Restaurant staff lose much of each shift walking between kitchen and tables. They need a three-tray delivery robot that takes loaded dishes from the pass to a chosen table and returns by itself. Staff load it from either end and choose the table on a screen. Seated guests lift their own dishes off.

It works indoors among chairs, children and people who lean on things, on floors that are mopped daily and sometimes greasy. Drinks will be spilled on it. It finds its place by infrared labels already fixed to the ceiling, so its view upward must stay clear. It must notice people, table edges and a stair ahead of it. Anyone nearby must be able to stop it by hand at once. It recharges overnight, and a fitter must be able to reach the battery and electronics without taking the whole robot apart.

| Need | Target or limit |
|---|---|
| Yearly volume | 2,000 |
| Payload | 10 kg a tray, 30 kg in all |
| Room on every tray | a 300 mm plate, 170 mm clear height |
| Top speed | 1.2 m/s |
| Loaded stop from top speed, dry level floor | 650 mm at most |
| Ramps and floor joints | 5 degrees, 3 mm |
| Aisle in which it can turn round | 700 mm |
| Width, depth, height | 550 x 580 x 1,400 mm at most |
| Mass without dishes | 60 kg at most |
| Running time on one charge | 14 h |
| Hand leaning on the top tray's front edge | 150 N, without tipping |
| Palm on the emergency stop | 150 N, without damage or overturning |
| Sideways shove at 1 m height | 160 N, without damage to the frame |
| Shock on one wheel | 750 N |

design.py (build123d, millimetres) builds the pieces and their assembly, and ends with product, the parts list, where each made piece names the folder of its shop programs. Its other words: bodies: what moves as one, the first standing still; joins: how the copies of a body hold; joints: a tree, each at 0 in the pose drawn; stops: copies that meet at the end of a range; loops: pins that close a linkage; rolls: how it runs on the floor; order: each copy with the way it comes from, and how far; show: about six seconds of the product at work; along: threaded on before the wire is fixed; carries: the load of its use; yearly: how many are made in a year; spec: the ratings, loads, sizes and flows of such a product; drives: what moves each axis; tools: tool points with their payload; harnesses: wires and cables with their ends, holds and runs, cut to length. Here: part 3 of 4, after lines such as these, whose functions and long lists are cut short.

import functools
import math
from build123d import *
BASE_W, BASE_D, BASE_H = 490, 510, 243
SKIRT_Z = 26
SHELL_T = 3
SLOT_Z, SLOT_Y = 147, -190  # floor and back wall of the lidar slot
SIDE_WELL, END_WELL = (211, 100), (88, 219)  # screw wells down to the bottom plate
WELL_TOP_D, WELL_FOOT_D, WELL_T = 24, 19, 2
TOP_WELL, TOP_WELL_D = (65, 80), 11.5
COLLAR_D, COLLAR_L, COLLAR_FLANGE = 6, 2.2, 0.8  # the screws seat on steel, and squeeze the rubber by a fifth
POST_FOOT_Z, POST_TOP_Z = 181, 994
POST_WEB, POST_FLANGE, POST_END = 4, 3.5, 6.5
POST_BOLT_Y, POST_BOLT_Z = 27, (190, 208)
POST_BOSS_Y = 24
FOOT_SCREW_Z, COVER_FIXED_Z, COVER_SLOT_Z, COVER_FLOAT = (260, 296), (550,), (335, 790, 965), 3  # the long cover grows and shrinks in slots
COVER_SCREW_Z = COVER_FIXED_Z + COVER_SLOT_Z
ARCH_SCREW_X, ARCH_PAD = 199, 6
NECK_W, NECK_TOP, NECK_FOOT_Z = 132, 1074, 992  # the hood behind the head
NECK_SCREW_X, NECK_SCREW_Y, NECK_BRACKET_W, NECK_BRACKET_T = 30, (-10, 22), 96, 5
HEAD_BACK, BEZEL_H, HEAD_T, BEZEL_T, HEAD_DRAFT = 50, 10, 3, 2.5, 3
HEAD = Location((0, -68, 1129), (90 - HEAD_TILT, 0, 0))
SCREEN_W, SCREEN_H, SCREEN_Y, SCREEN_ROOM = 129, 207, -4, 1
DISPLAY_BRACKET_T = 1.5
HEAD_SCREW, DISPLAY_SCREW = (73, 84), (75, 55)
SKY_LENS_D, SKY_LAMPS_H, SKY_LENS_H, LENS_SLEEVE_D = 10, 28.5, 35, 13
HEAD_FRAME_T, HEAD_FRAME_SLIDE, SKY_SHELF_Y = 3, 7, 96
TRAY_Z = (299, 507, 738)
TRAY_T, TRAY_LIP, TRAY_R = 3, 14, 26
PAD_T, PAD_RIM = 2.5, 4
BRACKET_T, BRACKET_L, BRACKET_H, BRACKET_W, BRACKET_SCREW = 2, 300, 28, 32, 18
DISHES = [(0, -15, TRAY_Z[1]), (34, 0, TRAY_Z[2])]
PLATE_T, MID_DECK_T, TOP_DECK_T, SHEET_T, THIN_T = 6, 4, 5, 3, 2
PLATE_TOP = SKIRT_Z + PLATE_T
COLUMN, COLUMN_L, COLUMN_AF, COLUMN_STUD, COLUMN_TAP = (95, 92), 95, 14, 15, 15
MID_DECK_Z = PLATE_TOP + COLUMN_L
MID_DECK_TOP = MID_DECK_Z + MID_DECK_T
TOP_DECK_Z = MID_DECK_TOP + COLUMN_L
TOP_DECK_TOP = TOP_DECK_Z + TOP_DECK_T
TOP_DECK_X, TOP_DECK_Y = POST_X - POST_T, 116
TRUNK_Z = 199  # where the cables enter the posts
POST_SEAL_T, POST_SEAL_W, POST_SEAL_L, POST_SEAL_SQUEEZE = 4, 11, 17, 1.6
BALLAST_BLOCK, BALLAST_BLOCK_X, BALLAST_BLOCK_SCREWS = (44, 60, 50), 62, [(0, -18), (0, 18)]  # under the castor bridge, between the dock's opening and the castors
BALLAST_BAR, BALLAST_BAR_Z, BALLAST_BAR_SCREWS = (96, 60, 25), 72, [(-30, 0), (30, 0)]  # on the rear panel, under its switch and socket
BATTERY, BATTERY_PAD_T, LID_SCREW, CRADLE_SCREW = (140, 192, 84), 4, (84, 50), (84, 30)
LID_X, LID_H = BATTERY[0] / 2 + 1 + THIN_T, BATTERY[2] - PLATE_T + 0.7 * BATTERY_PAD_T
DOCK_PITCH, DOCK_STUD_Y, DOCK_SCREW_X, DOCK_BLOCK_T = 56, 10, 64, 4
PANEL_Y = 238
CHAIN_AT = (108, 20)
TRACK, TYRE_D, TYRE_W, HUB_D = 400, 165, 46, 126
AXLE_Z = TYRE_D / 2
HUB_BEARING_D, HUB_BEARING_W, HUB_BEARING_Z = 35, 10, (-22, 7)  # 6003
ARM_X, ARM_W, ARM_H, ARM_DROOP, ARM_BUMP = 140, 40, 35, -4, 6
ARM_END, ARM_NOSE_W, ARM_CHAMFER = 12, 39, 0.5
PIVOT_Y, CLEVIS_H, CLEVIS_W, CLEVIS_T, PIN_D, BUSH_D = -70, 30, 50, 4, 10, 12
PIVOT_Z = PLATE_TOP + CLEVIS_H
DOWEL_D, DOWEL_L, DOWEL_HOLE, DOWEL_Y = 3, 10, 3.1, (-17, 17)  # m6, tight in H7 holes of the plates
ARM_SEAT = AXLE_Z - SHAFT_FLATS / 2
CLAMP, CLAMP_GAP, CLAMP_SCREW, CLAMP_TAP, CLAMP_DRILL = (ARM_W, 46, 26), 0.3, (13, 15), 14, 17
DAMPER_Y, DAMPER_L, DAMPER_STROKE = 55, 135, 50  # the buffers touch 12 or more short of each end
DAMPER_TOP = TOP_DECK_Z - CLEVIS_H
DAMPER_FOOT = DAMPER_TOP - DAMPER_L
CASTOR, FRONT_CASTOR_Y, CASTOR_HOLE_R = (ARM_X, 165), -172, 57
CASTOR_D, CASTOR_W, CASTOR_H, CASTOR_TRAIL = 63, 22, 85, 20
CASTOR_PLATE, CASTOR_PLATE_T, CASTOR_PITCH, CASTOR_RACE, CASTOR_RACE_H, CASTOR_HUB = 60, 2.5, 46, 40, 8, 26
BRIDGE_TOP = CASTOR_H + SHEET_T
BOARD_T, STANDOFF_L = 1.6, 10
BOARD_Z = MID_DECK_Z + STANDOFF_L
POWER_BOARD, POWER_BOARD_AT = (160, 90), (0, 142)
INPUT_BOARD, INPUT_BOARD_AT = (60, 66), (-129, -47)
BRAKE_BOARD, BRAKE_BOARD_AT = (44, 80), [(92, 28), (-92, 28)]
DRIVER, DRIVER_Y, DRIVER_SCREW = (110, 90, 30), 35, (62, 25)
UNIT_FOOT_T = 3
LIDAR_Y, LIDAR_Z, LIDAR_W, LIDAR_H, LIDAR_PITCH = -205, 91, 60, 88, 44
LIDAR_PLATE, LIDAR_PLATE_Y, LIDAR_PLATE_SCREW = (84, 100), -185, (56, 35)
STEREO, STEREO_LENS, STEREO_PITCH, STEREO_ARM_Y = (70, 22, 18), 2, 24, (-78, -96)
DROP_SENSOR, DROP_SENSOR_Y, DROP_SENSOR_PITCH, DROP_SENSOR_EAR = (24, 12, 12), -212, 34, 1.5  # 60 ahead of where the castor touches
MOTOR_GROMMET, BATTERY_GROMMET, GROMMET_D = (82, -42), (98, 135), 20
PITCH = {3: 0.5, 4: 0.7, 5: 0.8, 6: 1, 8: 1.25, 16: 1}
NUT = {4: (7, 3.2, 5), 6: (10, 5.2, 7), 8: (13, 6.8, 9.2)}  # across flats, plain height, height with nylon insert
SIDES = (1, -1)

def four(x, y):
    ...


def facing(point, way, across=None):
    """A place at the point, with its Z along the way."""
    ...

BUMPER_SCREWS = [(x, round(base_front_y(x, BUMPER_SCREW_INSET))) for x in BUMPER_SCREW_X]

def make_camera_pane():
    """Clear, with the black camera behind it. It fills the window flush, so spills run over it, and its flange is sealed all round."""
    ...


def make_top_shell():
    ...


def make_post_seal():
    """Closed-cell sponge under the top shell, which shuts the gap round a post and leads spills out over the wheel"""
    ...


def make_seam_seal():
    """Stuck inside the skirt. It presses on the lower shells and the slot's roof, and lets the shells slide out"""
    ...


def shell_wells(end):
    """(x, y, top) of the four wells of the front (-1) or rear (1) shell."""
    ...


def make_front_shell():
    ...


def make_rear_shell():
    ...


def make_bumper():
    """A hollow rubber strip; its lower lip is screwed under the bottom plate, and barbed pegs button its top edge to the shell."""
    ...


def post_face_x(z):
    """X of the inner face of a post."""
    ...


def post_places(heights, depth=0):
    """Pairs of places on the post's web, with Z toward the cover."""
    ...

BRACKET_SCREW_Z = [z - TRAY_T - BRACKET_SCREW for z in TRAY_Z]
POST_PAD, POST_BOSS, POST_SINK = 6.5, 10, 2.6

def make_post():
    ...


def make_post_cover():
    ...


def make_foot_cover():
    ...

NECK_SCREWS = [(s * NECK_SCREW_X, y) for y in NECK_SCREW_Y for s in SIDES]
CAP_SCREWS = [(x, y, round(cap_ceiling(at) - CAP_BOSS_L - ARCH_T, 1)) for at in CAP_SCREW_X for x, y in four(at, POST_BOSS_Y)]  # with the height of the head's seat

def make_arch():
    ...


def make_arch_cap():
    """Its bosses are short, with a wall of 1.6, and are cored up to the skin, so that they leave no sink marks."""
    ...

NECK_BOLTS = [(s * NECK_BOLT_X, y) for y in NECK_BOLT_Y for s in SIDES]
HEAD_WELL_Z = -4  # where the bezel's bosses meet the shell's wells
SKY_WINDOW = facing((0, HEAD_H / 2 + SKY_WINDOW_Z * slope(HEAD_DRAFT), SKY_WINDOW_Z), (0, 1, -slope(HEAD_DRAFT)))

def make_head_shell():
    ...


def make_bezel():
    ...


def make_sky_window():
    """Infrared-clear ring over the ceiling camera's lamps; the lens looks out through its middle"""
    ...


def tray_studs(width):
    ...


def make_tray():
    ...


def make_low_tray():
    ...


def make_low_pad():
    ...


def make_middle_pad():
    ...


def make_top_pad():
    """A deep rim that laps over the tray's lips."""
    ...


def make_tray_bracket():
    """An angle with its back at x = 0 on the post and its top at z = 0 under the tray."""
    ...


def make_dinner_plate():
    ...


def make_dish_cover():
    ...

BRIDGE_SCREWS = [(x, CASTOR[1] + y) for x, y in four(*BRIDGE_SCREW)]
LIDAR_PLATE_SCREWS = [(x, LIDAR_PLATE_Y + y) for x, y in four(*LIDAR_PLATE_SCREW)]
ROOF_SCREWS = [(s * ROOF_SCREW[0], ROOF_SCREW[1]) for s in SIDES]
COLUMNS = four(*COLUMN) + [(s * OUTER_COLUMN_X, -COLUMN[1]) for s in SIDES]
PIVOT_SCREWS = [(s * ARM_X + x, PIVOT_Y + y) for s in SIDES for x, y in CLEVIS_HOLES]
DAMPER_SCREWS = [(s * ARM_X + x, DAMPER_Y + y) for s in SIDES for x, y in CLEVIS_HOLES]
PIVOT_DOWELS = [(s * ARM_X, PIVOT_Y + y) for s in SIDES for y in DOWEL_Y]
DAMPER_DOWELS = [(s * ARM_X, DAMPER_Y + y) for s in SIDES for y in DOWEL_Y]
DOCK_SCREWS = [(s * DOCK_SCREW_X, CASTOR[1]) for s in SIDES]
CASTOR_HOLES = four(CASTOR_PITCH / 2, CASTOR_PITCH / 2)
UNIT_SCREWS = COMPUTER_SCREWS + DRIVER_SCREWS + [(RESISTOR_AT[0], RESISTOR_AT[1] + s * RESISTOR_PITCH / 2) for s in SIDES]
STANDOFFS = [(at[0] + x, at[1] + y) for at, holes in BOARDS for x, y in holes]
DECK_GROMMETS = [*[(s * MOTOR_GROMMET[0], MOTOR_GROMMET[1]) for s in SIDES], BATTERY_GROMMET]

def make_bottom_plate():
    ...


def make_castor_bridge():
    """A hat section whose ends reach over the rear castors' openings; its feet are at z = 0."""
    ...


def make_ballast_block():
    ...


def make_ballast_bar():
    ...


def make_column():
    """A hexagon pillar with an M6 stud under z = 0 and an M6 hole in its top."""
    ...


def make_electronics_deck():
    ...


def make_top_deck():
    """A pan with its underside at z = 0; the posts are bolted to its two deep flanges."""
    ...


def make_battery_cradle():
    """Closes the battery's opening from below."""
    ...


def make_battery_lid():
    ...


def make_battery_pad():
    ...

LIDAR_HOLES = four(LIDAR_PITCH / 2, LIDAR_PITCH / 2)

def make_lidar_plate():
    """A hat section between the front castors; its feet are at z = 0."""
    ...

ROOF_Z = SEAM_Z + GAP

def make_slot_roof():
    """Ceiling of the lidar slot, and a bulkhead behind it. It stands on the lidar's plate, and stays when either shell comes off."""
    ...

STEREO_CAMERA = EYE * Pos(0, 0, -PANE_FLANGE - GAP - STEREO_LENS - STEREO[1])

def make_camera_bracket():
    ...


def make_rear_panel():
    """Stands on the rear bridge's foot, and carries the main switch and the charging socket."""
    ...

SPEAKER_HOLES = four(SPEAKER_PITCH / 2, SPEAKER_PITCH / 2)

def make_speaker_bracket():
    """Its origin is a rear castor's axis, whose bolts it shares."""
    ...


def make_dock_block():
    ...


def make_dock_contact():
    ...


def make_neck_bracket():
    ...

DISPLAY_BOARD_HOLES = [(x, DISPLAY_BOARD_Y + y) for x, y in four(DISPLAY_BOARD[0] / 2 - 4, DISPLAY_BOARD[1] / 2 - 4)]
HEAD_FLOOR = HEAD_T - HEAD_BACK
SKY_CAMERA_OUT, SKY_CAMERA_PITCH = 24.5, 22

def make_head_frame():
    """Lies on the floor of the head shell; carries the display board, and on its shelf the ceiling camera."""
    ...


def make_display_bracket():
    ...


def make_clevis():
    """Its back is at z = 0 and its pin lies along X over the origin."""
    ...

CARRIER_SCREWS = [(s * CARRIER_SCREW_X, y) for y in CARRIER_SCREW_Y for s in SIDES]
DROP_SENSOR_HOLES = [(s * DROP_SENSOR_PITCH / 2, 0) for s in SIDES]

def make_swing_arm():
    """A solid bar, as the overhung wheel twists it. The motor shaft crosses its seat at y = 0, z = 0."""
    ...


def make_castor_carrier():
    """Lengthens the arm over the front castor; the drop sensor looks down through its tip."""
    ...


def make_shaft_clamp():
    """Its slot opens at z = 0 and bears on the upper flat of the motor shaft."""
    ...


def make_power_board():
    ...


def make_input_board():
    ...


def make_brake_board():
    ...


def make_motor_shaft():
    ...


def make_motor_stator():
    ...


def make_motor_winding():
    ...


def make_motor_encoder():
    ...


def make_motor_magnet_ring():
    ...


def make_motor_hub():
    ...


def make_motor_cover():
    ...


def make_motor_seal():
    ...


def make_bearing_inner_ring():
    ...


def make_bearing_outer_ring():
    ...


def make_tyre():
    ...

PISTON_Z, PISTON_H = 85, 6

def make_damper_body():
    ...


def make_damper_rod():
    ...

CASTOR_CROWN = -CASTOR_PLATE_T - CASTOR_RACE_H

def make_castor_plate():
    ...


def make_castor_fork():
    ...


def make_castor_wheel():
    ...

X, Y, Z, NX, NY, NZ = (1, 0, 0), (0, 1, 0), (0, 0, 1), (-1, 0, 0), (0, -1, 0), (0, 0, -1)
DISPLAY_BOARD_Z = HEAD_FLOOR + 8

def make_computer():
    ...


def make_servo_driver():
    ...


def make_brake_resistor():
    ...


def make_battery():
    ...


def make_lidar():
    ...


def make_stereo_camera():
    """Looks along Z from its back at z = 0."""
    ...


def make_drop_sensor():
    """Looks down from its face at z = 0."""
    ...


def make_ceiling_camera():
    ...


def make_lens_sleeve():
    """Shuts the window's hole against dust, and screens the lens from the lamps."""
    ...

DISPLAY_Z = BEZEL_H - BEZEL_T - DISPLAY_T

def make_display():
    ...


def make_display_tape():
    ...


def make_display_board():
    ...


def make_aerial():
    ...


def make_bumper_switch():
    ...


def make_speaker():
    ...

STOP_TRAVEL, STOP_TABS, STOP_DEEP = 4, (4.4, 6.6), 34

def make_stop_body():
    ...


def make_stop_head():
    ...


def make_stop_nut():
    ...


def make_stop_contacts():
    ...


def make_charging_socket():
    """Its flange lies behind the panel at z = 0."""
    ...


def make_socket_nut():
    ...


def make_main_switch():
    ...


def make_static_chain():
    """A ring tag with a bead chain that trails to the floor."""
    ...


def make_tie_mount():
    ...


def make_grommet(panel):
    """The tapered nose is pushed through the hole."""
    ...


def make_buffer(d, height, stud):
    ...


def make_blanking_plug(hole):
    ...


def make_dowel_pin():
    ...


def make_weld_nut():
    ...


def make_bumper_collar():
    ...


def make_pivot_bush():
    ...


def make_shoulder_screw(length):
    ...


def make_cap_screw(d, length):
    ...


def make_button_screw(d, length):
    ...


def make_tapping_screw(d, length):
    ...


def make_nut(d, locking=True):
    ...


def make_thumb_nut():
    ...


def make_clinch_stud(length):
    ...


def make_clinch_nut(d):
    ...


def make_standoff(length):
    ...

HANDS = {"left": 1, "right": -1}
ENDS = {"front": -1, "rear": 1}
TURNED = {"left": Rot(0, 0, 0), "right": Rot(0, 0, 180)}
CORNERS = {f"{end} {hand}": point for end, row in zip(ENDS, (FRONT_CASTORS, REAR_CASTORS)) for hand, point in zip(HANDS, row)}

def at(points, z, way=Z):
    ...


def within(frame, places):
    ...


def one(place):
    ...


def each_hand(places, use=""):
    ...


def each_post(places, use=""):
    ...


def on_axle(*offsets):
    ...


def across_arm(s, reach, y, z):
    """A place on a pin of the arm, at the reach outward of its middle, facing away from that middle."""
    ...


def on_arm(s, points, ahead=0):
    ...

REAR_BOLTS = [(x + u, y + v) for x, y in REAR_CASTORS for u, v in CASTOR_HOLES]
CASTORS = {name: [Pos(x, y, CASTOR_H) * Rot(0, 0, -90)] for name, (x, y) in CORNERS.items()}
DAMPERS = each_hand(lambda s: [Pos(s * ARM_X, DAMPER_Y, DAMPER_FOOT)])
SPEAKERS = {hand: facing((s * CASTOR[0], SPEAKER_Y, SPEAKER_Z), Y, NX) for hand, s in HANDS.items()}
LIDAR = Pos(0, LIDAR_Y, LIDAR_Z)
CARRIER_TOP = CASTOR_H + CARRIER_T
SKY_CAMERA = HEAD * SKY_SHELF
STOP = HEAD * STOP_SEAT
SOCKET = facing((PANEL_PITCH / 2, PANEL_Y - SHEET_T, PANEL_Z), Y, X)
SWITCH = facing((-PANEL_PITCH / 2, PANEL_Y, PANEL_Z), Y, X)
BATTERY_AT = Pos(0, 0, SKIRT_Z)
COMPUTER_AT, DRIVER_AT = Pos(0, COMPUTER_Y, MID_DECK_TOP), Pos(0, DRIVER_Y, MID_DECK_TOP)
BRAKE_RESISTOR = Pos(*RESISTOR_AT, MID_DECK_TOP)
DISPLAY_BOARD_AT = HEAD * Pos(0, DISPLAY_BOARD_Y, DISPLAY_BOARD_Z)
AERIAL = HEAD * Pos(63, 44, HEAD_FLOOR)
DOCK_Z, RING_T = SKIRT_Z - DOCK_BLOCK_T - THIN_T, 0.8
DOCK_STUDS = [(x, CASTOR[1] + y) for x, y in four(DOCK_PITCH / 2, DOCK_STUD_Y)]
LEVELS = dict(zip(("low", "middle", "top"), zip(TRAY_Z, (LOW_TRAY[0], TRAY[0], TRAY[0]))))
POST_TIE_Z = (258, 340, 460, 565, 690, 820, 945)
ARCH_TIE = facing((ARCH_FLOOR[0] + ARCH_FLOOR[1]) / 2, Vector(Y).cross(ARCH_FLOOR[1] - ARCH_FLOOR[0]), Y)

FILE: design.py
TIE_MOUNTS = {
    "lid": ("Battery lid-1", [facing((s * LID_X, MOTOR_GROMMET[1], 101), (s, 0, 0), Y) for s in SIDES]),
    "driver": ("Servo driver-1", at([(x, DRIVER_Y) for x in (20, 0, -20)], MID_DECK_TOP + DRIVER[2]) + [facing((s * DRIVER[0] / 2, DRIVER_Y, 149), (s, 0, 0), Z) for s in SIDES]),
    "deck": ("Electronics deck-1", at([(CASTOR[0], 125), (-CASTOR[0], 125), (-120, -142), (-146, -108)], MID_DECK_TOP)
             + [*[facing((s * 70, 84, MID_DECK_TOP), Z, Y) for s in SIDES], facing((72, 128, MID_DECK_Z), NZ, Y), *[facing((x, -146, MID_DECK_Z), NZ, Y) for x in (96, 0, -96)]]),
    "lidar": ("Lidar plate-1", [facing((-LIDAR_PLATE[0] / 2, -200, 68), NX, Z)]),
    "roof": ("Slot roof-1", [facing((-104, -186, ROOF_Z + SHEET_T), Z, (1, 1, 0))]),
    "top deck": ("Top deck-1", [facing((128, -48, TOP_DECK_Z), NZ, X), facing((-124, 0, TOP_DECK_Z), NZ, Y), facing((-46, 76, TOP_DECK_Z), NZ, X)]),
    **{f"{hand} post": (f"Post-{k}", within(turn, [facing((post_face_x(z) + POST_WEB, 0, z), X, Y) for z in POST_TIE_Z])) for k, (hand, turn) in enumerate(TURNED.items(), 1)},
    "arch": ("Arch-1", [turn * ARCH_TIE for turn in TURNED.values()]),
    "neck": ("Neck bracket-1", [facing((s * 26, sum(NECK_SCREW_Y) / 2, NECK_FOOT_Z + NECK_BRACKET_T), Z, Y) for s in SIDES]),
    "head": ("Head frame-1", within(HEAD, at(four(38, 52), HEAD_FLOOR + HEAD_FRAME_T))),
    "deck edge": ("Electronics deck-1", at([(-96, -150)], MID_DECK_TOP)),
    **{hand: (f"Castor carrier-{k}", [facing((s * ARM_X, FRONT_CASTOR_Y, CARRIER_TOP), Z, Y)]) for k, (hand, s) in enumerate(HANDS.items(), 1)},
}

PLACES = {
    **{name: one(Location()) for name in ("Top shell", "Front shell", "Rear shell", "Bumper", "Bumper switch", "Camera pane", "Slot roof", "Arch", "Arch cap", "Neck bracket")},
    **{name: each_post([Location()]) for name in ("Post", "Post cover", "Foot cover", "Seam seal")},
    "Post seal": each_post([Pos(TOP_DECK_X, 0, BASE_H - SHELL_T - POST_SEAL_T)]),
    **{name: one(HEAD) for name in ("Head shell", "Bezel", "Head frame", "Display bracket")},
    "Sky window": one(HEAD * SKY_WINDOW),
    "Low tray": {"low": [Pos(0, 0, TRAY_Z[0])]},
    "Tray": {"middle": [Pos(0, 0, TRAY_Z[1])], "top": [Pos(0, 0, TRAY_Z[2])]},
    **{f"{level.title()} pad": one(Pos(0, 0, z)) for level, (z, _) in LEVELS.items()},
    "Tray bracket": {level: [turn * Pos(post_face_x(z), 0, z - TRAY_T) for turn in TURNED.values()] for level, (z, _) in LEVELS.items()},
    "Dinner plate": {"all": [Pos(x, y, z + PAD_T) for x, y, z in DISHES]},
    "Dish cover": {"all": [Pos(x, y, z + PAD_T + 14) for x, y, z in DISHES]},
    "Bottom plate": one(Pos(0, 0, SKIRT_Z)),
    "Castor bridge": one(Pos(0, CASTOR[1], PLATE_TOP)),
    "Ballast block": {"all": at([(s * BALLAST_BLOCK_X, CASTOR[1]) for s in SIDES], CASTOR_H)},
    "Ballast bar": one(facing((0, PANEL_Y - SHEET_T, BALLAST_BAR_Z), Y, X)),
    "Column": {"lower": at(COLUMNS, PLATE_TOP), "upper": at(COLUMNS, MID_DECK_TOP)},
    "Electronics deck": one(Pos(0, 0, MID_DECK_Z)),
    "Top deck": one(Pos(0, 0, TOP_DECK_Z)),
    "Battery cradle": one(Pos(0, 0, SKIRT_Z - THIN_T)),
    "Battery": one(BATTERY_AT),
    "Battery lid": one(Pos(0, 0, PLATE_TOP)),
    "Battery pad": one(BATTERY_AT * Pos(0, 0, BATTERY[2])),
    "Lidar plate": one(Pos(0, 0, PLATE_TOP)),
    "Camera bracket": one(Pos(0, 0, TOP_DECK_TOP)),
    "Rear panel": one(Pos(0, 0, PLATE_TOP + SHEET_T)),
    "Speaker bracket": each_hand(lambda s: [Pos(s * CASTOR[0], CASTOR[1], BRIDGE_TOP)]),
    "Dock block": one(Pos(0, CASTOR[1], SKIRT_Z)),
    "Dock contact": {"all": at([(s * DOCK_PITCH / 2, CASTOR[1]) for s in SIDES], DOCK_Z)},
    "Clevis": {"pivot": at([(s * ARM_X, PIVOT_Y) for s in SIDES], PLATE_TOP), **each_hand(lambda s: [facing((s * ARM_X, DAMPER_Y, TOP_DECK_Z), NZ, NX)])},
    "Swing arm": each_hand(lambda s: [Pos(s * ARM_X, 0, ARM_SEAT)]),
    "Castor carrier": each_hand(lambda s: [Pos(s * ARM_X, 0, CASTOR_H)]),
    "Shaft clamp": each_hand(lambda s: [Pos(s * ARM_X, 0, ARM_SEAT + CLAMP_GAP)]),
    "Power board": one(Pos(*POWER_BOARD_AT, BOARD_Z)),
    "Input board": one(Pos(*INPUT_BOARD_AT, BOARD_Z)),
    "Brake board": {"all": at(BRAKE_BOARD_AT, BOARD_Z)},
    **{name: on_axle(0) for name in ("Motor shaft", "Motor stator", "Motor winding", "Motor encoder", "Motor magnet ring", "Motor hub", "Motor cover", "Motor seal", "Tyre")},
    **{name: on_axle(*HUB_BEARING_Z) for name in ("Bearing inner ring", "Bearing outer ring")},
    "Damper body": DAMPERS,
    "Damper rod": DAMPERS,
    **{name: CASTORS for name in ("Castor plate", "Castor fork", "Castor wheel")},
    "Computer": one(COMPUTER_AT),
    "Servo driver": one(DRIVER_AT),
    "Brake resistor": one(BRAKE_RESISTOR),
    "Lidar": one(LIDAR),
    "Stereo camera": one(STEREO_CAMERA),
    "Drop sensor": each_hand(lambda s: [Pos(s * ARM_X, DROP_SENSOR_Y, CARRIER_TOP)]),
    "Ceiling camera": one(SKY_CAMERA),
    "Lens sleeve": one(SKY_CAMERA * Pos(0, 0, SKY_LAMPS_H)),
    "Display": one(HEAD * Pos(0, SCREEN_Y, DISPLAY_Z)),
    "Display tape": one(HEAD * Pos(0, 0, DISPLAY_BRACKET_T)),
    "Display board": one(DISPLAY_BOARD_AT),
    "Aerial": one(AERIAL),
    "Speaker": {"all": list(SPEAKERS.values())},
    **{name: one(STOP) for name in ("Stop button body", "Stop button head", "Stop button nut", "Stop button contacts")},
    "Charging socket": one(SOCKET),
    "Socket nut": one(SOCKET),
    "Main switch": one(SWITCH),
    "Static chain": one(Pos(*CHAIN_AT, SKIRT_Z)),
    "Tie mount": {use: places for use, (_, places) in TIE_MOUNTS.items()},
    "Deck grommet": {"all": at(DECK_GROMMETS, MID_DECK_TOP)},
    "Post grommet": each_post([facing((TOP_DECK_X, 0, TRUNK_Z), X, Y)]),
    "Top plug": {"all": at(four(*TOP_WELL), BASE_H)},
    "Slot plug": {"all": at(four(*END_WELL)[:2], SLOT_Z)},
    "Dowel pin": {"pivot": at(PIVOT_DOWELS, SKIRT_Z), "damper": at(DAMPER_DOWELS, TOP_DECK_TOP, NZ)},
    "Weld nut": each_hand(lambda s: [across_arm(s, -CLEVIS_W / 2, DAMPER_Y, DAMPER_TOP)]),
    "Bumper collar": {"all": at(BUMPER_SCREWS, SKIRT_Z, NZ)},
    "Droop buffer": {"all": at([(s * ARM_X, 0) for s in SIDES], PLATE_TOP)},
    "Bump buffer": {"all": at([(s * ARM_X, 0) for s in SIDES], MID_DECK_Z, NZ)},
    "Pivot bush": each_hand(lambda s: [across_arm(s, e * ARM_NOSE_W / 2, PIVOT_Y, PIVOT_Z) for e in SIDES]),
    "Shoulder screw 10x50": {**each_hand(lambda s: [across_arm(s, CLEVIS_W / 2, PIVOT_Y, PIVOT_Z) * Pos(0, 0, -50)], "pivot"),
                             **each_hand(lambda s: [across_arm(s, CLEVIS_W / 2, DAMPER_Y, DAMPER_TOP) * Pos(0, 0, -50)], "top eye")},
    "Shoulder screw 10x40": each_hand(lambda s: [across_arm(s, ARM_W / 2, DAMPER_Y, DAMPER_FOOT) * Pos(0, 0, -40)]),
    "Lock nut M8": {**each_hand(lambda s: [across_arm(s, -CLEVIS_W / 2, PIVOT_Y, PIVOT_Z)], "pivot"),
                    **each_hand(lambda s: [across_arm(s, -ARM_W / 2, DAMPER_Y, DAMPER_FOOT)], "low eye")},
    "Lock nut M6": {"column": at(COLUMNS, SKIRT_Z, NZ), "rear": at(REAR_BOLTS, BRIDGE_TOP + THIN_T), "buffers": at([(s * ARM_X, 0) for s in SIDES], MID_DECK_TOP),
                    **each_hand(lambda s: at(on_arm(s, CASTOR_HOLES, FRONT_CASTOR_Y), CARRIER_TOP))},
    "Nut M4": {"block": at(DOCK_STUDS, SKIRT_Z), "rings": at(DOCK_STUDS[:2], SKIRT_Z + NUT[4][1] + RING_T)},
    "Thumb nut": {level: at(tray_studs(width), z - TRAY_T - BRACKET_T, NZ) for level, (z, width) in LEVELS.items()},
    "Clinch stud": {"dock": at(DOCK_STUDS, DOCK_Z), **{level: at(tray_studs(width), z, NZ) for level, (z, width) in LEVELS.items()}},
    "Clinch nut M3": {hand: within(speaker, at(SPEAKER_HOLES, -THIN_T, NZ)) for hand, speaker in SPEAKERS.items()},
    "Clinch nut M6": each_post([facing((TOP_DECK_X - TOP_DECK_T, s * POST_BOLT_Y, z), NX, Y) for z in POST_BOLT_Z for s in SIDES]),
    "Standoff M3x10": {"all": at(STANDOFFS, MID_DECK_Z)},
    "Standoff M3x8": {"all": within(HEAD, at(DISPLAY_BOARD_HOLES, HEAD_FLOOR))},
    "Cap screw M6x35": each_hand(lambda s: at(on_arm(s, four(*CLAMP_SCREW)), CASTOR_H - ARM_H, NZ)),
    "Cap screw M6x16": each_post([facing((TOP_DECK_X + POST_WEB, s * POST_BOLT_Y, z), X, Y) for z in POST_BOLT_Z for s in SIDES]),
    "Cap screw M5x10": {"lidar": at(LIDAR_PLATE_SCREWS, PLATE_TOP + SHEET_T), "rear": at(BRIDGE_SCREWS[:2], PLATE_TOP + SHEET_T),
                        "pivot": at(PIVOT_SCREWS, PLATE_TOP + CLEVIS_T), "damper": at(DAMPER_SCREWS, TOP_DECK_Z - CLEVIS_T, NZ)},
    "Cap screw M5x12": {"all": at(BRIDGE_SCREWS[2:], PLATE_TOP + 2 * SHEET_T)},
    "Cap screw M4x12": {"all": at(four(ARCH_SCREW_X, POST_BOSS_Y), POST_TOP_Z + ARCH_PAD)},
    "Cap screw M4x10": {"neck": at(NECK_SCREWS, NECK_FOOT_Z + NECK_BRACKET_T), "head": within(HEAD, at(NECK_BOLTS, HEAD_FLOOR + HEAD_FRAME_T))},
    "Button screw M6x20": each_hand(lambda s: at(on_arm(s, CARRIER_SCREWS), CARRIER_TOP) + at(on_arm(s, CASTOR_HOLES, FRONT_CASTOR_Y), CASTOR_H - CASTOR_PLATE_T, NZ)),
    "Button screw M6x16": {"deck": at(COLUMNS, TOP_DECK_TOP), "rear": at(REAR_BOLTS, CASTOR_H - CASTOR_PLATE_T, NZ),
                           "block": at([(s * BALLAST_BLOCK_X + x, CASTOR[1] + y) for s in SIDES for x, y in BALLAST_BLOCK_SCREWS], BRIDGE_TOP),
                           "bar": [facing((x, PANEL_Y, BALLAST_BAR_Z), Y, X) for x, _ in BALLAST_BAR_SCREWS]},
    "Button screw M5x12": {level: [turn * place * Rot(180, 0, 0) for turn in TURNED.values() for place in post_places([z], -BRACKET_T)] for level, z in zip(LEVELS, BRACKET_SCREW_Z)},
    "Button screw M4x8": {"dock": at(DOCK_SCREWS, SKIRT_Z - DOCK_BLOCK_T, NZ), "chain": at([CHAIN_AT], SKIRT_Z - 1, NZ), "bumper": at(BUMPER_SCREWS, SKIRT_Z - COLLAR_L - COLLAR_FLANGE, NZ),
                          "lid": at(four(*LID_SCREW), PLATE_TOP + THIN_T), "cradle": at(four(*CRADLE_SCREW), SKIRT_Z - THIN_T, NZ),
                          "units": at(UNIT_SCREWS, MID_DECK_TOP + UNIT_FOOT_T), "roof": at(ROOF_SCREWS, LIDAR_Z + SHEET_T),
                          "camera": at([(0, y) for y in STEREO_ARM_Y], TOP_DECK_TOP + THIN_T), "shell": at(four(*TOP_WELL), TOP_DECK_TOP + SHELL_T)},
    "Button screw M3x8": {"lidar": within(LIDAR, at(LIDAR_HOLES, -SHEET_T, NZ))},
    "Button screw M3x6": {"boards": at(STANDOFFS, BOARD_Z + BOARD_T), "display": within(HEAD, at(DISPLAY_BOARD_HOLES, DISPLAY_BOARD_Z + BOARD_T)),
                          **each_hand(lambda s: at(on_arm(s, DROP_SENSOR_HOLES, DROP_SENSOR_Y), CARRIER_TOP + DROP_SENSOR_EAR)),
                          "stereo": within(STEREO_CAMERA, at([(s * STEREO_PITCH / 2, 0) for s in SIDES], -THIN_T, NZ)),
                          "ceiling": within(SKY_CAMERA, at([(s * SKY_CAMERA_PITCH / 2, 0) for s in SIDES], -HEAD_FRAME_T, NZ)),
                          "speakers": [speaker * place for speaker in SPEAKERS.values() for place in at(SPEAKER_HOLES, 0.8)]},
    "Shell screw": {end: at([well[:2] for well in shell_wells(e)], SKIRT_Z, NZ) for end, e in ENDS.items()},
    "Cover screw": {**each_post([place * Rot(180, 0, 0) for place in post_places(FOOT_SCREW_Z + COVER_SCREW_Z, POST_SINK)]),
                    "cap": [facing(seat, NZ, X) for seat in CAP_SCREWS]},

    "Head screw": {"all": within(HEAD, at(four(*HEAD_SCREW), HEAD_WELL_Z - 2, NZ))},
    "Display screw": {"all": within(HEAD, at(four(*DISPLAY_SCREW), 0, NZ))},
}


def placed(name, piece):
    return [place * piece for places in PLACES[name].values() for place in places]


def listed(name, *uses):
    """(copy, place) of a piece, for some uses or for all."""
    rows = [(use, place) for use, places in PLACES[name].items() for place in places]
    return [(f"{name}-{k}", place) for k, (use, place) in enumerate(rows, 1) if not uses or use in uses]


def copies(name, *uses):
    return [copy for copy, _ in listed(name, *uses)]


def axis_of(place, way=Z):
    return [round(v, 4) for v in (place * Pos(way)).position - place.position]


def point_of(place, point=(0, 0, 0)):
    return [round(v, 2) for v in (place * Pos(point)).position]


if __name__ == "__main__":
    assembly = Compound(children=[
        *placed("Top shell", make_top_shell()),  # Top shell
        *placed("Front shell", make_front_shell()),  # Front shell
        *placed("Rear shell", make_rear_shell()),  # Rear shell
        *placed("Bumper", make_bumper()),  # Bumper
        *placed("Camera pane", make_camera_pane()),  # Camera pane
        *placed("Seam seal", make_seam_seal()),  # Seam seal
        *placed("Post", make_post()),  # Post
        *placed("Post seal", make_post_seal()),  # Post seal
        *placed("Post cover", make_post_cover()),  # Post cover
        *placed("Foot cover", make_foot_cover()),  # Foot cover
        *placed("Arch", make_arch()),  # Arch
        *placed("Arch cap", make_arch_cap()),  # Arch cap
        *placed("Head shell", make_head_shell()),  # Head shell
        *placed("Bezel", make_bezel()),  # Bezel
        *placed("Sky window", make_sky_window()),  # Sky window
        *placed("Tray", make_tray()),  # Tray
        *placed("Low tray", make_low_tray()),  # Low tray
        *placed("Low pad", make_low_pad()),  # Low pad
        *placed("Middle pad", make_middle_pad()),  # Middle pad
        *placed("Top pad", make_top_pad()),  # Top pad
        *placed("Tray bracket", make_tray_bracket()),  # Tray bracket
        *placed("Bottom plate", make_bottom_plate()),  # Bottom plate
        *placed("Castor bridge", make_castor_bridge()),  # Castor bridge
        *placed("Ballast block", make_ballast_block()),  # Ballast block
        *placed("Ballast bar", make_ballast_bar()),  # Ballast bar
        *placed("Column", make_column()),  # Column
        *placed("Electronics deck", make_electronics_deck()),  # Electronics deck
        *placed("Top deck", make_top_deck()),  # Top deck
        *placed("Battery cradle", make_battery_cradle()),  # Battery cradle
        *placed("Battery lid", make_battery_lid()),  # Battery lid
        *placed("Battery pad", make_battery_pad()),  # Battery pad
        *placed("Lidar plate", make_lidar_plate()),  # Lidar plate
        *placed("Slot roof", make_slot_roof()),  # Slot roof
        *placed("Camera bracket", make_camera_bracket()),  # Camera bracket
        *placed("Rear panel", make_rear_panel()),  # Rear panel
        *placed("Speaker bracket", make_speaker_bracket()),  # Speaker bracket
        *placed("Dock block", make_dock_block()),  # Dock block
        *placed("Dock contact", make_dock_contact()),  # Dock contact
        *placed("Neck bracket", make_neck_bracket()),  # Neck bracket
        *placed("Head frame", make_head_frame()),  # Head frame
        *placed("Display bracket", make_display_bracket()),  # Display bracket
        *placed("Clevis", make_clevis()),  # Clevis
        *placed("Swing arm", make_swing_arm()),  # Swing arm
        *placed("Castor carrier", make_castor_carrier()),  # Castor carrier
        *placed("Shaft clamp", make_shaft_clamp()),  # Shaft clamp
        *placed("Power board", make_power_board()),  # Power board
        *placed("Input board", make_input_board()),  # Input board
        *placed("Brake board", make_brake_board()),  # Brake board
        *placed("Motor shaft", make_motor_shaft()),  # Motor shaft
        *placed("Motor stator", make_motor_stator()),  # Motor stator
        *placed("Motor winding", make_motor_winding()),  # Motor winding
        *placed("Motor encoder", make_motor_encoder()),  # Motor encoder
        *placed("Motor magnet ring", make_motor_magnet_ring()),  # Motor magnet ring
        *placed("Motor hub", make_motor_hub()),  # Motor hub
        *placed("Motor cover", make_motor_cover()),  # Motor cover
        *placed("Motor seal", make_motor_seal()),  # Motor seal
        *placed("Bearing inner ring", make_bearing_inner_ring()),  # Bearing inner ring
        *placed("Bearing outer ring", make_bearing_outer_ring()),  # Bearing outer ring
        *placed("Tyre", make_tyre()),  # Tyre
        *placed("Damper body", make_damper_body()),  # Damper body
        *placed("Damper rod", make_damper_rod()),  # Damper rod
        *placed("Castor plate", make_castor_plate()),  # Castor plate
        *placed("Castor fork", make_castor_fork()),  # Castor fork
        *placed("Castor wheel", make_castor_wheel()),  # Castor wheel
        *placed("Battery", make_battery()),  # Battery
        *placed("Computer", make_computer()),  # Computer
        *placed("Servo driver", make_servo_driver()),  # Servo driver
        *placed("Brake resistor", make_brake_resistor()),  # Brake resistor
        *placed("Lidar", make_lidar()),  # Lidar
        *placed("Stereo camera", make_stereo_camera()),  # Stereo camera
        *placed("Drop sensor", make_drop_sensor()),  # Drop sensor
        *placed("Ceiling camera", make_ceiling_camera()),  # Ceiling camera
        *placed("Lens sleeve", make_lens_sleeve()),  # Lens sleeve
        *placed("Display", make_display()),  # Display
        *placed("Display tape", make_display_tape()),  # Display tape
        *placed("Display board", make_display_board()),  # Display board
        *placed("Aerial", make_aerial()),  # Aerial
        *placed("Bumper switch", make_bumper_switch()),  # Bumper switch
        *placed("Speaker", make_speaker()),  # Speaker
        *placed("Stop button body", make_stop_body()),  # Stop button body
        *placed("Stop button head", make_stop_head()),  # Stop button head
        *placed("Stop button nut", make_stop_nut()),  # Stop button nut
        *placed("Stop button contacts", make_stop_contacts()),  # Stop button contacts
        *placed("Charging socket", make_charging_socket()),  # Charging socket
        *placed("Socket nut", make_socket_nut()),  # Socket nut
        *placed("Main switch", make_main_switch()),  # Main switch
        *placed("Static chain", make_static_chain()),  # Static chain
        *placed("Tie mount", make_tie_mount()),  # Tie mount
        *placed("Deck grommet", make_grommet(MID_DECK_T)),  # Deck grommet
        *placed("Post grommet", make_grommet(TOP_DECK_T)),  # Post grommet
        *placed("Droop buffer", make_buffer(20, 12.5, 6)),  # Droop buffer
        *placed("Bump buffer", make_buffer(25, 17, 12)),  # Bump buffer
        *placed("Top plug", make_blanking_plug(TOP_WELL_D)),  # Top plug
        *placed("Slot plug", make_blanking_plug(WELL_TOP_D - 2 * WELL_T)),  # Slot plug
        *placed("Dowel pin", make_dowel_pin()),  # Dowel pin
        *placed("Weld nut", make_weld_nut()),  # Weld nut
        *placed("Bumper collar", make_bumper_collar()),  # Bumper collar
        *placed("Pivot bush", make_pivot_bush()),  # Pivot bush
        *placed("Shoulder screw 10x50", make_shoulder_screw(50)),  # Shoulder screw 10x50
        *placed("Shoulder screw 10x40", make_shoulder_screw(40)),  # Shoulder screw 10x40
        *placed("Dinner plate", make_dinner_plate()),  # Dinner plate
        *placed("Dish cover", make_dish_cover()),  # Dish cover
        *placed("Cap screw M6x35", make_cap_screw(6, 35)),  # Cap screw M6x35
        *placed("Cap screw M6x16", make_cap_screw(6, 16)),  # Cap screw M6x16
        *placed("Cap screw M5x12", make_cap_screw(5, 12)),  # Cap screw M5x12
        *placed("Cap screw M5x10", make_cap_screw(5, 10)),  # Cap screw M5x10
        *placed("Cap screw M4x12", make_cap_screw(4, 12)),  # Cap screw M4x12
        *placed("Cap screw M4x10", make_cap_screw(4, 10)),  # Cap screw M4x10
        *placed("Button screw M6x20", make_button_screw(6, 20)),  # Button screw M6x20
        *placed("Button screw M6x16", make_button_screw(6, 16)),  # Button screw M6x16
        *placed("Button screw M3x8", make_button_screw(3, 8)),  # Button screw M3x8
        *placed("Button screw M3x6", make_button_screw(3, 6)),  # Button screw M3x6
        *placed("Button screw M5x12", make_button_screw(5, 12)),  # Button screw M5x12
        *placed("Button screw M4x8", make_button_screw(4, 8)),  # Button screw M4x8
        *placed("Lock nut M6", make_nut(6)),  # Lock nut M6
        *placed("Lock nut M8", make_nut(8)),  # Lock nut M8
        *placed("Standoff M3x10", make_standoff(10)),  # Standoff M3x10
        *placed("Standoff M3x8", make_standoff(8)),  # Standoff M3x8
        *placed("Nut M4", make_nut(4, locking=False)),  # Nut M4
        *placed("Thumb nut", make_thumb_nut()),  # Thumb nut
        *placed("Clinch stud", make_clinch_stud(15)),  # Clinch stud
        *placed("Clinch nut M3", make_clinch_nut(3)),  # Clinch nut M3
        *placed("Clinch nut M6", make_clinch_nut(6)),  # Clinch nut M6
        *placed("Shell screw", make_tapping_screw(4.2, 16)),  # Shell screw
        *placed("Cover screw", make_tapping_screw(2.9, 13)),  # Cover screw
        *placed("Head screw", make_tapping_screw(2.9, 9.5)),  # Head screw
        *placed("Display screw", make_tapping_screw(2.2, 6.5)),  # Display screw
    ])


def made(name, material, finish, **more):
    return {name: {"folder": name.lower().replace(" ", "_"), "material": material, "finish": finish, **more}}


def bought(name, what, material, finish, grams, **more):
    return {name: {"bought": what, "material": material, "finish": finish, "grams": grams, **more}}


def thread(male, d, low, high, places=((0, 0),)):
    return [{"male": male, "d": d, "pitch": PITCH[d], "from": [x, y, low], "to": [x, y, high]} for x, y in places]


STEEL, SHEET_ALUMINIUM = "mild steel S235", "aluminium 5052-H32"
BLACK, DARK, SILVER, RED = "#1e1e20 plastic", "#2a2a2d paint", "#a9acb3 paint", "#c4281e rubber"
HUB_MOTOR = "6.5 inch brushless servo hub motor, 48 V 160 W, 8 N m rated, 15 peak, 200 rpm, 1400-line encoder, sealed 6003 bearings"
DAMPER = f"oil damper, {DAMPER_L} between ball-jointed 10 mm eyes, {DAMPER_STROKE} stroke, 300 N at 0.1 m/s both ways"
SWIVEL_CASTOR = "swivel castor, top plate 60 x 60, 63 x 22 polyurethane, 50 kg"
STOP_BUTTON = "emergency stop switch M16 with ring nut, latching, two NC contacts 5 A"
GX16 = "two-pole charging socket GX16 with panel nut, 125 V 7 A"

PIECES = {
    **made("Top shell", "ABS", BLACK),
    **made("Front shell", "ABS", BLACK),
    **made("Rear shell", "ABS", BLACK),
    **made("Bumper", "rubber EPDM", "black rubber"),
    **made("Camera pane", "acrylic", "clear"),
    **made("Post", "aluminium A380", DARK),
    **made("Post seal", "foam", "black foam"),
    **made("Post cover", "ABS", SILVER),
    **made("Foot cover", "ABS", SILVER),
    **made("Arch", "aluminium A380", DARK),
    **made("Arch cap", "ABS", SILVER),
    **made("Head shell", "ABS", SILVER),
    **made("Bezel", "ABS", "#0c0c0e plastic"),
    **made("Sky window", "acrylic", "clear"),
    **made("Tray", SHEET_ALUMINIUM, DARK),
    **made("Low tray", SHEET_ALUMINIUM, DARK),
    **made("Low pad", "silicone", RED),
    **made("Middle pad", "silicone", RED),
    **made("Top pad", "silicone", RED),
    **made("Tray bracket", "steel DC01", DARK),
    **made("Bottom plate", STEEL, "black paint"),
    **made("Castor bridge", STEEL, "zinc steel"),
    **made("Ballast block", STEEL, "zinc steel"),
    **made("Ballast bar", STEEL, "zinc steel"),
    **made("Column", "free-cutting steel 11SMnPb30", "zinc steel", threads=thread(True, 6, -2, -COLUMN_STUD) + thread(False, 6, COLUMN_L, COLUMN_L - COLUMN_TAP)),
    **made("Electronics deck", STEEL, "zinc steel"),
    **made("Top deck", STEEL, "zinc steel"),
    **made("Battery cradle", STEEL, "zinc steel"),
    **made("Battery lid", STEEL, "zinc steel"),
    **made("Battery pad", "foam", "dark grey foam"),
    **made("Lidar plate", STEEL, "zinc steel"),
    **made("Slot roof", SHEET_ALUMINIUM, "black paint"),
    **made("Camera bracket", STEEL, "zinc steel"),
    **made("Rear panel", STEEL, "black paint"),
    **made("Speaker bracket", STEEL, "black paint"),
    **made("Dock block", "ABS V0", BLACK),
    **made("Dock contact", "brass C260", "nickel"),
    **made("Neck bracket", STEEL, "zinc steel"),
    **made("Head frame", SHEET_ALUMINIUM, "aluminium"),
    **made("Display bracket", SHEET_ALUMINIUM, "aluminium"),
    **made("Clevis", STEEL, "zinc steel"),
    **made("Swing arm", "aluminium 6061-T6", "aluminium"),
    **made("Castor carrier", STEEL, "zinc steel"),
    **made("Shaft clamp", "aluminium 6061-T6", "aluminium"),
    **made("Power board", "FR4", "green"),
    **made("Input board", "FR4", "green"),
    **made("Brake board", "FR4", "green"),
    **bought("Motor shaft", HUB_MOTOR, "steel", "steel", 120),
    **bought("Motor stator", HUB_MOTOR, "steel", "blackened steel", 1000),
    **bought("Motor winding", HUB_MOTOR, "copper", "copper", 600),
    **bought("Motor encoder", HUB_MOTOR, "FR4", "green", 20),
    **bought("Motor magnet ring", HUB_MOTOR, "steel", "nickel", 450),
    **bought("Motor hub", HUB_MOTOR, "aluminium", "aluminium", 400),
    **bought("Motor cover", HUB_MOTOR, "aluminium", "aluminium", 180),
    **bought("Motor seal", HUB_MOTOR, "rubber NBR", "black rubber", 5),
    **bought("Bearing inner ring", HUB_MOTOR, "bearing steel", "steel", 13),
    **bought("Bearing outer ring", HUB_MOTOR, "bearing steel", "steel", 26),
    **bought("Tyre", HUB_MOTOR, "TPU", "black rubber", 480),
    **bought("Damper body", DAMPER, "steel", "blackened steel", 125),
    **bought("Damper rod", DAMPER, "steel", "chrome", 75),
    **bought("Castor plate", SWIVEL_CASTOR, "zinc steel", "zinc steel", 110),
    **bought("Castor fork", SWIVEL_CASTOR, "zinc steel", "blackened steel", 120),
    **bought("Castor wheel", SWIVEL_CASTOR, "polyurethane", "grey", 80),
    **bought("Battery", "lithium battery pack 13S, 48 V 15 Ah, with protection board, thermistor and XT30 socket", "ABS", "#2456a8 plastic", 5500),
    **bought("Computer", "fanless navigation computer 12 V 12 W, Ethernet, 2 USB, 2 serial ports, 2 x 3 W audio", "aluminium", "aluminium", 750),
    **bought("Servo driver", "two-channel hub servo driver 24 to 60 V, 10 A rated and 20 A peak a channel, CAN, two wired stop inputs with 1 ms filters, brake chopper", "aluminium", "black paint", 420),
    **bought("Brake resistor", "aluminium-clad braking resistor 10 ohm, 1 kJ a pulse, with leads", "aluminium", "aluminium", 65),
    **bought("Lidar", "2D lidar sensor 12 V 3 W, serial, with lead", "PC", "#101018 plastic", 250, threads=thread(False, 3, 0, 7, LIDAR_HOLES)),
    **bought("Stereo camera", "wide-angle infrared stereo depth camera, field 90 degrees high, USB 5 V 2 W, with lead", "aluminium", "#101018 plastic", 60, threads=thread(False, 3, 0, 6, [(s * STEREO_PITCH / 2, 0) for s in SIDES])),
    **bought("Drop sensor", "sealed infrared time-of-flight drop sensor 5 V 20 mA, output high while the floor is within 130", "PC", "black plastic", 5),
    **bought("Ceiling camera", "infrared label camera, sealed lens of 120 degrees, USB 5 V 2 W", "PC", "black plastic", 30, threads=thread(False, 3, 0, 6, [(s * SKY_CAMERA_PITCH / 2, 0) for s in SIDES])),
    **bought("Lens sleeve", "black rubber sleeve 10 x 13, 6 long", "rubber CR", "black rubber", 0.4),
    **bought("Display", "9.6 inch touch display 800 x 1280, 3 W, with flat lead", "glass", "#0a64e0 plastic", 300),
    **bought("Display tape", "double-sided foam tape frame, 1 mm", "foam", "black foam", 2),
    **bought("Seam seal", "self-adhesive EPDM sponge strip 6 x 6, cut to length", "foam", "black foam", 4),
    **bought("Display board", "Android display computer board 12 V 5 W, 2 GB, 16 GB, WLAN", "FR4", "green", 75),
    **bought("Aerial", "self-adhesive 2.4 GHz aerial with U.FL lead", "PET", "black plastic", 2),
    **bought("Bumper switch", "self-adhesive ribbon switch 14 x 4, 450 long, normally open with 8k2 end resistor, 24 V 50 mA, with lead", "PVC", "yellow plastic", 30),
    **bought("Speaker", "2 inch voice loudspeaker, square frame, 8 ohm 5 W", "zinc steel", "black paint", 106),
    **bought("Stop button body", STOP_BUTTON, "pa6", "yellow plastic", 5, threads=thread(True, 16, -9.5, -0.5)),
    **bought("Stop button head", STOP_BUTTON, "pa6", "red plastic", 6),
    **bought("Stop button nut", STOP_BUTTON, "pa6", "grey plastic", 1.5, threads=thread(False, 16, -HEAD_T - 4, -HEAD_T)),
    **bought("Stop button contacts", STOP_BUTTON, "pa6", "grey plastic", 5),
    **bought("Charging socket", GX16, "zinc alloy", "nickel", 12, threads=thread(True, 16, 0, 11.5)),
    **bought("Socket nut", GX16, "brass", "nickel", 2, threads=thread(False, 16, SHEET_T, SHEET_T + 3)),
    **bought("Main switch", "round rocker switch, hole 20, on-off, 6 A 250 V", "pa6", "black plastic", 6),
    **bought("Static chain", "antistatic bead chain with M4 ring tag", "stainless steel", "steel", 1.8),
    **bought("Tie mount", "self-adhesive cable tie mount 19 x 19", "pa6", "white plastic", 1),
    **bought("Deck grommet", "push-fit rubber grommet for a 20 mm hole, 20 x 14, 4 mm panel", "rubber", "black rubber", 2.2),
    **bought("Post grommet", "push-fit rubber grommet for a 20 mm hole, 20 x 14, 5 mm panel", "rubber", "black rubber", 2.4),
    **bought("Droop buffer", "rubber stop buffer 20 x 12.5, stud M6 x 6", "rubber", "black rubber", 8, threads=thread(True, 6, 0, -6)),
    **bought("Bump buffer", "rubber stop buffer 25 x 17, 220 N/mm, stud M6 x 12", "rubber", "black rubber", 16, threads=thread(True, 6, 0, -12)),
    **bought("Top plug", "push-in rubber blanking plug for an 11.5 mm bore", "rubber NBR", "black rubber", 0.5),
    **bought("Slot plug", "push-in rubber blanking plug for a 20 mm bore", "rubber NBR", "black rubber", 1.1),
    **bought("Weld nut", "square projection weld nut M8, DIN 928", "mild steel", "steel", 7, threads=thread(False, 8, 0, 6.5)),
    **bought("Bumper collar", "flanged spacer for M4, 6 x 2.2, flange 12", "steel", "blackened steel", 0.9),
    **bought("Pivot bush", "flanged composite bush 10 x 12 x 7, flange 18", "mild steel strip with sintered bronze and PTFE lining", "tin-plated steel", 2.9),
    **bought("Shoulder screw 10x50", "shoulder screw 10 x 50, M8, ISO 7379, 12.9", "alloy steel 12.9", "blackened steel", 45, threads=thread(True, 8, 0, -13)),
    **bought("Shoulder screw 10x40", "shoulder screw 10 x 40, M8, ISO 7379, 12.9", "alloy steel 12.9", "blackened steel", 39, threads=thread(True, 8, 0, -13)),
    **bought("Dinner plate", "porcelain dinner plate 300 mm", "porcelain", "#ece8dc plastic", 700, prop=True),
    **bought("Dish cover", "clear plate cover 228 mm", "copolyester", "clear", 165, prop=True),
    **{f"Cap screw {size}": {"bought": f"ISO4762 {size}"} for size in ("M6x35", "M6x16", "M5x12", "M5x10", "M4x12", "M4x10")},
    **{f"Button screw {size}": {"bought": f"ISO7380 {size}"} for size in ("M6x20", "M6x16", "M3x8", "M3x6")},
    **{f"Button screw {size}": {"bought": f"ISO7380 {size}", "finish": "blackened steel"} for size in ("M5x12", "M4x8")},
    **{f"Lock nut {size}": {"bought": f"ISO7040 {size}"} for size in ("M6", "M8")},
    **{f"Standoff {size}": {"bought": f"STANDOFF {size}"} for size in ("M3x10", "M3x8")},
    "Dowel pin": {"bought": f"ISO2338 {DOWEL_D}x{DOWEL_L}"},
    "Nut M4": {"bought": "ISO4032 M4"},
    "Thumb nut": {"bought": "DIN466 M4", "finish": "blackened steel"},
    "Clinch stud": {"bought": "STUD M4x15"},
    **{f"Clinch nut {size}": {"bought": f"CLINCH {size}"} for size in ("M3", "M6")},
    "Shell screw": {"bought": "TAPPING 4.2x16"},
    "Cover screw": {"bought": "TAPPING 2.9x13", "finish": "blackened steel"},
    "Head screw": {"bought": "TAPPING 2.9x9.5"},
    "Display screw": {"bought": "TAPPING 2.2x6.5"},
}

STATOR_SIDE = ("Motor shaft", "Motor stator", "Motor winding", "Motor encoder", "Bearing inner ring")
ROTOR_SIDE = ("Motor hub", "Motor magnet ring", "Motor cover", "Motor seal", "Bearing outer ring", "Tyre")
ARM_PARTS = ("Swing arm", "Pivot bush", "Shaft clamp", "Cap screw M6x35", "Shoulder screw 10x40", "Castor carrier", "Button screw M6x20", "Lock nut M6", "Drop sensor", "Button screw M3x6", "Tie mount")
DAMPER_PARTS = ("Damper body", "Damper rod")
CASTOR_PARTS = ("Castor plate", "Castor fork", "Castor wheel")


def unit(names, use):
    return [copy for name in names for copy in copies(name, use)]


BODIES = {"chassis": ["Bottom plate-1"], "stop button": ["Stop button head-1"]}
JOINTS, LOOPS, STOPS, DRIVES, WHEELS = [], [], [], [], []
for k, (hand, s) in enumerate(HANDS.items(), 1):
    arm, wheel, damper, rod = (f"{hand} {link}" for link in ("arm", "wheel", "damper", "damper rod"))
    BODIES[arm] = unit(ARM_PARTS + STATOR_SIDE, hand) + copies("Lock nut M8", f"{hand} low eye") + copies("Castor plate", f"front {hand}")
    BODIES[wheel] = unit(ROTOR_SIDE, hand)
    BODIES[damper] = copies("Damper body", hand)
    BODIES[rod] = copies("Damper rod", hand)
    JOINTS += [  # the arm rocks only where the floor is uneven: the foot or crest of a 5 degree ramp takes 3.6 degrees
        {"name": f"{hand} suspension", "type": "hinge", "on": "chassis", "moves": arm, "at": [s * ARM_X, PIVOT_Y, PIVOT_Z], "axis": X, "range": [ARM_DROOP, ARM_BUMP]},
        {"name": wheel, "type": "hinge", "on": arm, "moves": wheel, "at": [s * TRACK / 2, 0, AXLE_Z], "axis": X},
        {"name": f"{hand} damper eye", "type": "hinge", "on": "chassis", "moves": damper, "at": [s * ARM_X, DAMPER_Y, DAMPER_TOP], "axis": X},
        {"name": f"{hand} damper stroke", "type": "slide", "on": damper, "moves": rod, "at": [s * ARM_X, DAMPER_Y, DAMPER_FOOT + PISTON_Z], "axis": Z, "range": [-DAMPER_STROKE / 2, DAMPER_STROKE / 2]}]
    LOOPS.append({"between": [rod, arm], "at": [s * ARM_X, DAMPER_Y, DAMPER_FOOT], "axis": X})
    STOPS += [{"joint": f"{hand} suspension", "at": ARM_BUMP, "between": [f"Shaft clamp-{k}", f"Bump buffer-{k}"]},
              {"joint": f"{hand} suspension", "at": ARM_DROOP, "between": [f"Swing arm-{k}", f"Droop buffer-{k}"]}]
    DRIVES.append({"joint": wheel, "by": [f"Motor stator-{k}", f"Motor magnet ring-{k}"], "rated": 8, "peak": 15, "speed": 1200})
    WHEELS.append([wheel, f"Tyre-{k}"])
for k, (corner, (x, y)) in enumerate(CORNERS.items(), 1):
    fork, wheel, (end, hand) = f"{corner} fork", f"{corner} castor wheel", corner.split()
    BODIES.update({fork: [f"Castor fork-{k}"], wheel: [f"Castor wheel-{k}"]})
    JOINTS += [{"name": f"{corner} swivel", "type": "hinge", "on": f"{hand} arm" if end == "front" else "chassis", "moves": fork, "at": [x, y, CASTOR_H + CASTOR_CROWN], "axis": Z},
               {"name": wheel, "type": "hinge", "on": fork, "moves": wheel, "at": [x, y + CASTOR_TRAIL, CASTOR_D / 2], "axis": X}]
    WHEELS.append([wheel, f"Castor wheel-{k}"])
JOINTS.append({"name": "stop button", "type": "slide", "on": "chassis", "moves": "stop button", "at": point_of(STOP), "axis": axis_of(STOP, NZ), "range": [0, STOP_TRAVEL],
               "holds_by": ["Stop button body-1", "Stop button head-1"]})

TRAYS = {"low": "Low tray-1", "middle": "Tray-1", "top": "Tray-2"}
JOINS = [
    *[[copy, f"Swing arm-{k}", "press"] for k, hand in enumerate(HANDS, 1) for copy in copies("Pivot bush", hand)],
    *[[*copies("Weld nut", hand), *copies("Clevis", hand), "weld"] for hand in HANDS],  # projection welded, on a locating pin
    *[[copy, plate, "press"] for use, plate in (("pivot", "Bottom plate-1"), ("damper", "Top deck-1")) for copy in copies("Dowel pin", use)],
    *[[copy, shell, how] for name, shell, how in (("Top plug", "Top shell-1", "press"), ("Slot plug", "Front shell-1", "press"), ("Post seal", "Top shell-1", "glue"),
                                                 ("Seam seal", "Top shell-1", "glue"), ("Camera pane", "Top shell-1", "glue")) for copy in copies(name)],
    # Clinch studs, nuts and standoffs lock in an undercut; the trays' studs go in before the powder coat
    *[[copy, f"Speaker bracket-{k}", "press"] for k, hand in enumerate(HANDS, 1) for copy in copies("Clinch nut M3", hand)],
    *[[copy, f"Dock contact-{k % 2 + 1}", "press"] for k, copy in enumerate(copies("Clinch stud", "dock"))],
    *[[copy, tray, "press"] for level, tray in TRAYS.items() for copy in copies("Clinch stud", level)],
    *[[copy, sheet, "press"] for name, sheet in (("Clinch nut M6", "Top deck-1"), ("Standoff M3x10", "Electronics deck-1"), ("Standoff M3x8", "Head frame-1")) for copy in copies(name)],
    *[[copy, base, "glue"] for use, (base, _) in TIE_MOUNTS.items() for copy in copies("Tie mount", use)],
    *[[f"{level.title()} pad-1", tray, "rests"] for level, tray in TRAYS.items()],
    ["Dinner plate-1", "Middle pad-1", "rests"], ["Dinner plate-2", "Top pad-1", "rests"], ["Dish cover-1", "Dinner plate-1", "rests"], ["Dish cover-2", "Dinner plate-2", "rests"],
    ["Main switch-1", "Rear panel-1", "snap"], ["Stop button contacts-1", "Stop button body-1", "snap"],
    ["Bumper-1", "Front shell-1", "snap"], ["Bumper switch-1", "Front shell-1", "glue"], ["Battery pad-1", "Battery-1", "glue"], ["Lens sleeve-1", "Ceiling camera-1", "glue"],
    ["Sky window-1", "Head shell-1", "glue"], ["Aerial-1", "Head shell-1", "glue"], ["Display tape-1", "Display-1", "glue"], ["Display tape-1", "Display bracket-1", "glue"],
]


def put(names, way=Z, travel=60):
    return [{"put": names if isinstance(names, list) else [names], "from": list(way), "travel": travel}]


def fit(name, *uses, way=Z, travel=22):
    """Copies go in along their own axes; those that point the same way share a step."""
    ways = {}
    for copy, place in listed(name, *uses):
        ways.setdefault(tuple(axis_of(place, way)), []).append(copy)
    return [step for axis, names in ways.items() for step in put(names, axis, travel)]


def bench(name, first, steps):
    return {"group": name, "steps": [{"put": first}, *steps]}


def aside(name, first, steps, way=Z, travel=120):
    """A group that is built on the bench and then put in."""
    return [bench(name, first, steps), *put(f"@{name}", way, travel)]


def castor_steps():
    steps = put(copies("Ballast block"), NZ) + fit("Button screw M6x16", "block")
    steps += [step for hand in HANDS for step in put(unit(CASTOR_PARTS, f"rear {hand}"), NZ)]
    steps += [step for hand in HANDS for step in aside(f"{hand} speaker bracket", copies("Speaker bracket", hand), fit("Clinch nut M3", hand))]
    return aside("rear castors", ["Castor bridge-1"], steps + fit("Button screw M6x16", "rear") + fit("Lock nut M6", "rear"))


def drive_steps(hand):
    """The rocker is pinned first, as the wheel then covers the pin's head."""
    steps = (fit("Pivot bush", hand) + put(unit(DAMPER_PARTS, hand), Y) + fit("Shoulder screw 10x40", hand, travel=60) + fit("Lock nut M8", f"{hand} low eye")
             + fit("Castor carrier", hand) + put(unit(CASTOR_PARTS, f"front {hand}"), NZ) + fit("Button screw M6x20", hand) + fit("Lock nut M6", hand)
             + fit("Drop sensor", hand) + fit("Button screw M3x6", hand) + fit("Tie mount", hand))
    return (aside(f"{hand} rocker", copies("Swing arm", hand), steps) + fit("Shoulder screw 10x50", f"{hand} pivot", travel=70) + fit("Lock nut M8", f"{hand} pivot")
            + put(unit(STATOR_SIDE + ROTOR_SIDE, hand), (HANDS[hand], 0, 0), 130) + fit("Shaft clamp", hand) + fit("Cap screw M6x35", hand, travel=65))


def clevis_steps(hand):
    return aside(f"{hand} damper clevis", copies("Clevis", hand), fit("Weld nut", hand), NZ, 60)


def post_steps(hand):
    return aside(f"{hand} post", copies("Post", hand), fit("Tie mount", f"{hand} post"), (HANDS[hand], 0, 0)) + fit("Cap screw M6x16", hand, travel=50)


def tray_steps(level):
    return (fit("Tray bracket", level, way=NX) + fit("Button screw M5x12", level) + aside(f"{level} tray", [TRAYS[level]], fit("Clinch stud", level, way=NZ), Z, 30)
            + fit("Thumb nut", level, travel=15) + put(f"{level.title()} pad-1", Z, 30))


FACE, BACK = axis_of(HEAD), axis_of(HEAD, NZ)
# The base is built on a stand that leaves its underside free. Machine screws without a lock nut take medium thread locker, which is kept off the ABS.
# For service, on that stand, the front and rear shells slide out under the top shell's seal once their screws and the bumper's are out;
# the shaft clamps are loosened from below.
# The battery is lowered with its cradle on a slack lead, and is unplugged under the bottom plate.
# With the foot covers and the low tray and its brackets off, the top shell slides up the posts and frees the boards.
ORDER = [
    {"put": ["Bottom plate-1"]},
    *aside("dock contacts", ["Dock block-1"], fit("Dock contact", way=NZ) + fit("Clinch stud", "dock", way=NZ) + fit("Nut M4", "block"), NZ, 20),
    *fit("Button screw M4x8", "dock"), *fit("Nut M4", "rings"),
    *put("Static chain-1", NZ, 10), *fit("Button screw M4x8", "chain"),
    *fit("Dowel pin", "pivot"), *fit("Clevis", "pivot"), *fit("Cap screw M5x10", "pivot"), *fit("Droop buffer"),
    *castor_steps(),
    *aside("rear panel", ["Rear panel-1"], put("Ballast bar-1", NY) + fit("Button screw M6x16", "bar")
           + fit("Charging socket", way=NZ) + fit("Socket nut") + fit("Main switch", travel=30)),
    *fit("Cap screw M5x10", "rear"), *fit("Cap screw M5x12"),
    *drive_steps("left"), *drive_steps("right"),
    *aside("battery lid", ["Battery lid-1"], fit("Tie mount", "lid")), *fit("Button screw M4x8", "lid"),
    *aside("lidar", ["Lidar plate-1"], put("Lidar-1") + fit("Button screw M3x8")), *fit("Cap screw M5x10", "lidar"), *fit("Tie mount", "lidar"),
    *aside("slot roof", ["Slot roof-1"], fit("Tie mount", "roof")), *fit("Button screw M4x8", "roof"),
    *fit("Speaker", travel=40), *fit("Button screw M3x6", "speakers"),
    *fit("Column", "lower"), *fit("Lock nut M6", "column", travel=15),
    *aside("electronics", ["Electronics deck-1"],
           fit("Standoff M3x10", way=NZ) + fit("Deck grommet") + fit("Bump buffer") + fit("Lock nut M6", "buffers") + put(["Computer-1", "Servo driver-1", "Brake resistor-1"]) + fit("Button screw M4x8", "units")
           + fit("Tie mount", "driver", "deck", "deck edge") + put(["Power board-1", "Input board-1", *copies("Brake board")]) + fit("Button screw M3x6", "boards")),
    *fit("Column", "upper"),
    *aside("top deck", ["Top deck-1"], fit("Clinch nut M6") + fit("Dowel pin", "damper") + fit("Post grommet") + clevis_steps("left") + clevis_steps("right")
           + fit("Cap screw M5x10", "damper") + fit("Tie mount", "top deck")),
    *fit("Button screw M6x16", "deck"),
    *fit("Shoulder screw 10x50", "left top eye", "right top eye", travel=90),  # from outside, through the holes in the deck's flanges
    *aside("stereo camera", ["Camera bracket-1"], fit("Stereo camera") + fit("Button screw M3x6", "stereo")), *fit("Button screw M4x8", "camera"),
    *post_steps("left"), *post_steps("right"),
    *aside("battery", ["Battery cradle-1"], put("Battery-1") + put("Battery pad-1"), NZ), *fit("Button screw M4x8", "cradle"),
    *aside("front shell", ["Front shell-1"], put("Bumper switch-1", NY) + fit("Slot plug"), NY, 300), *fit("Shell screw", "front"),
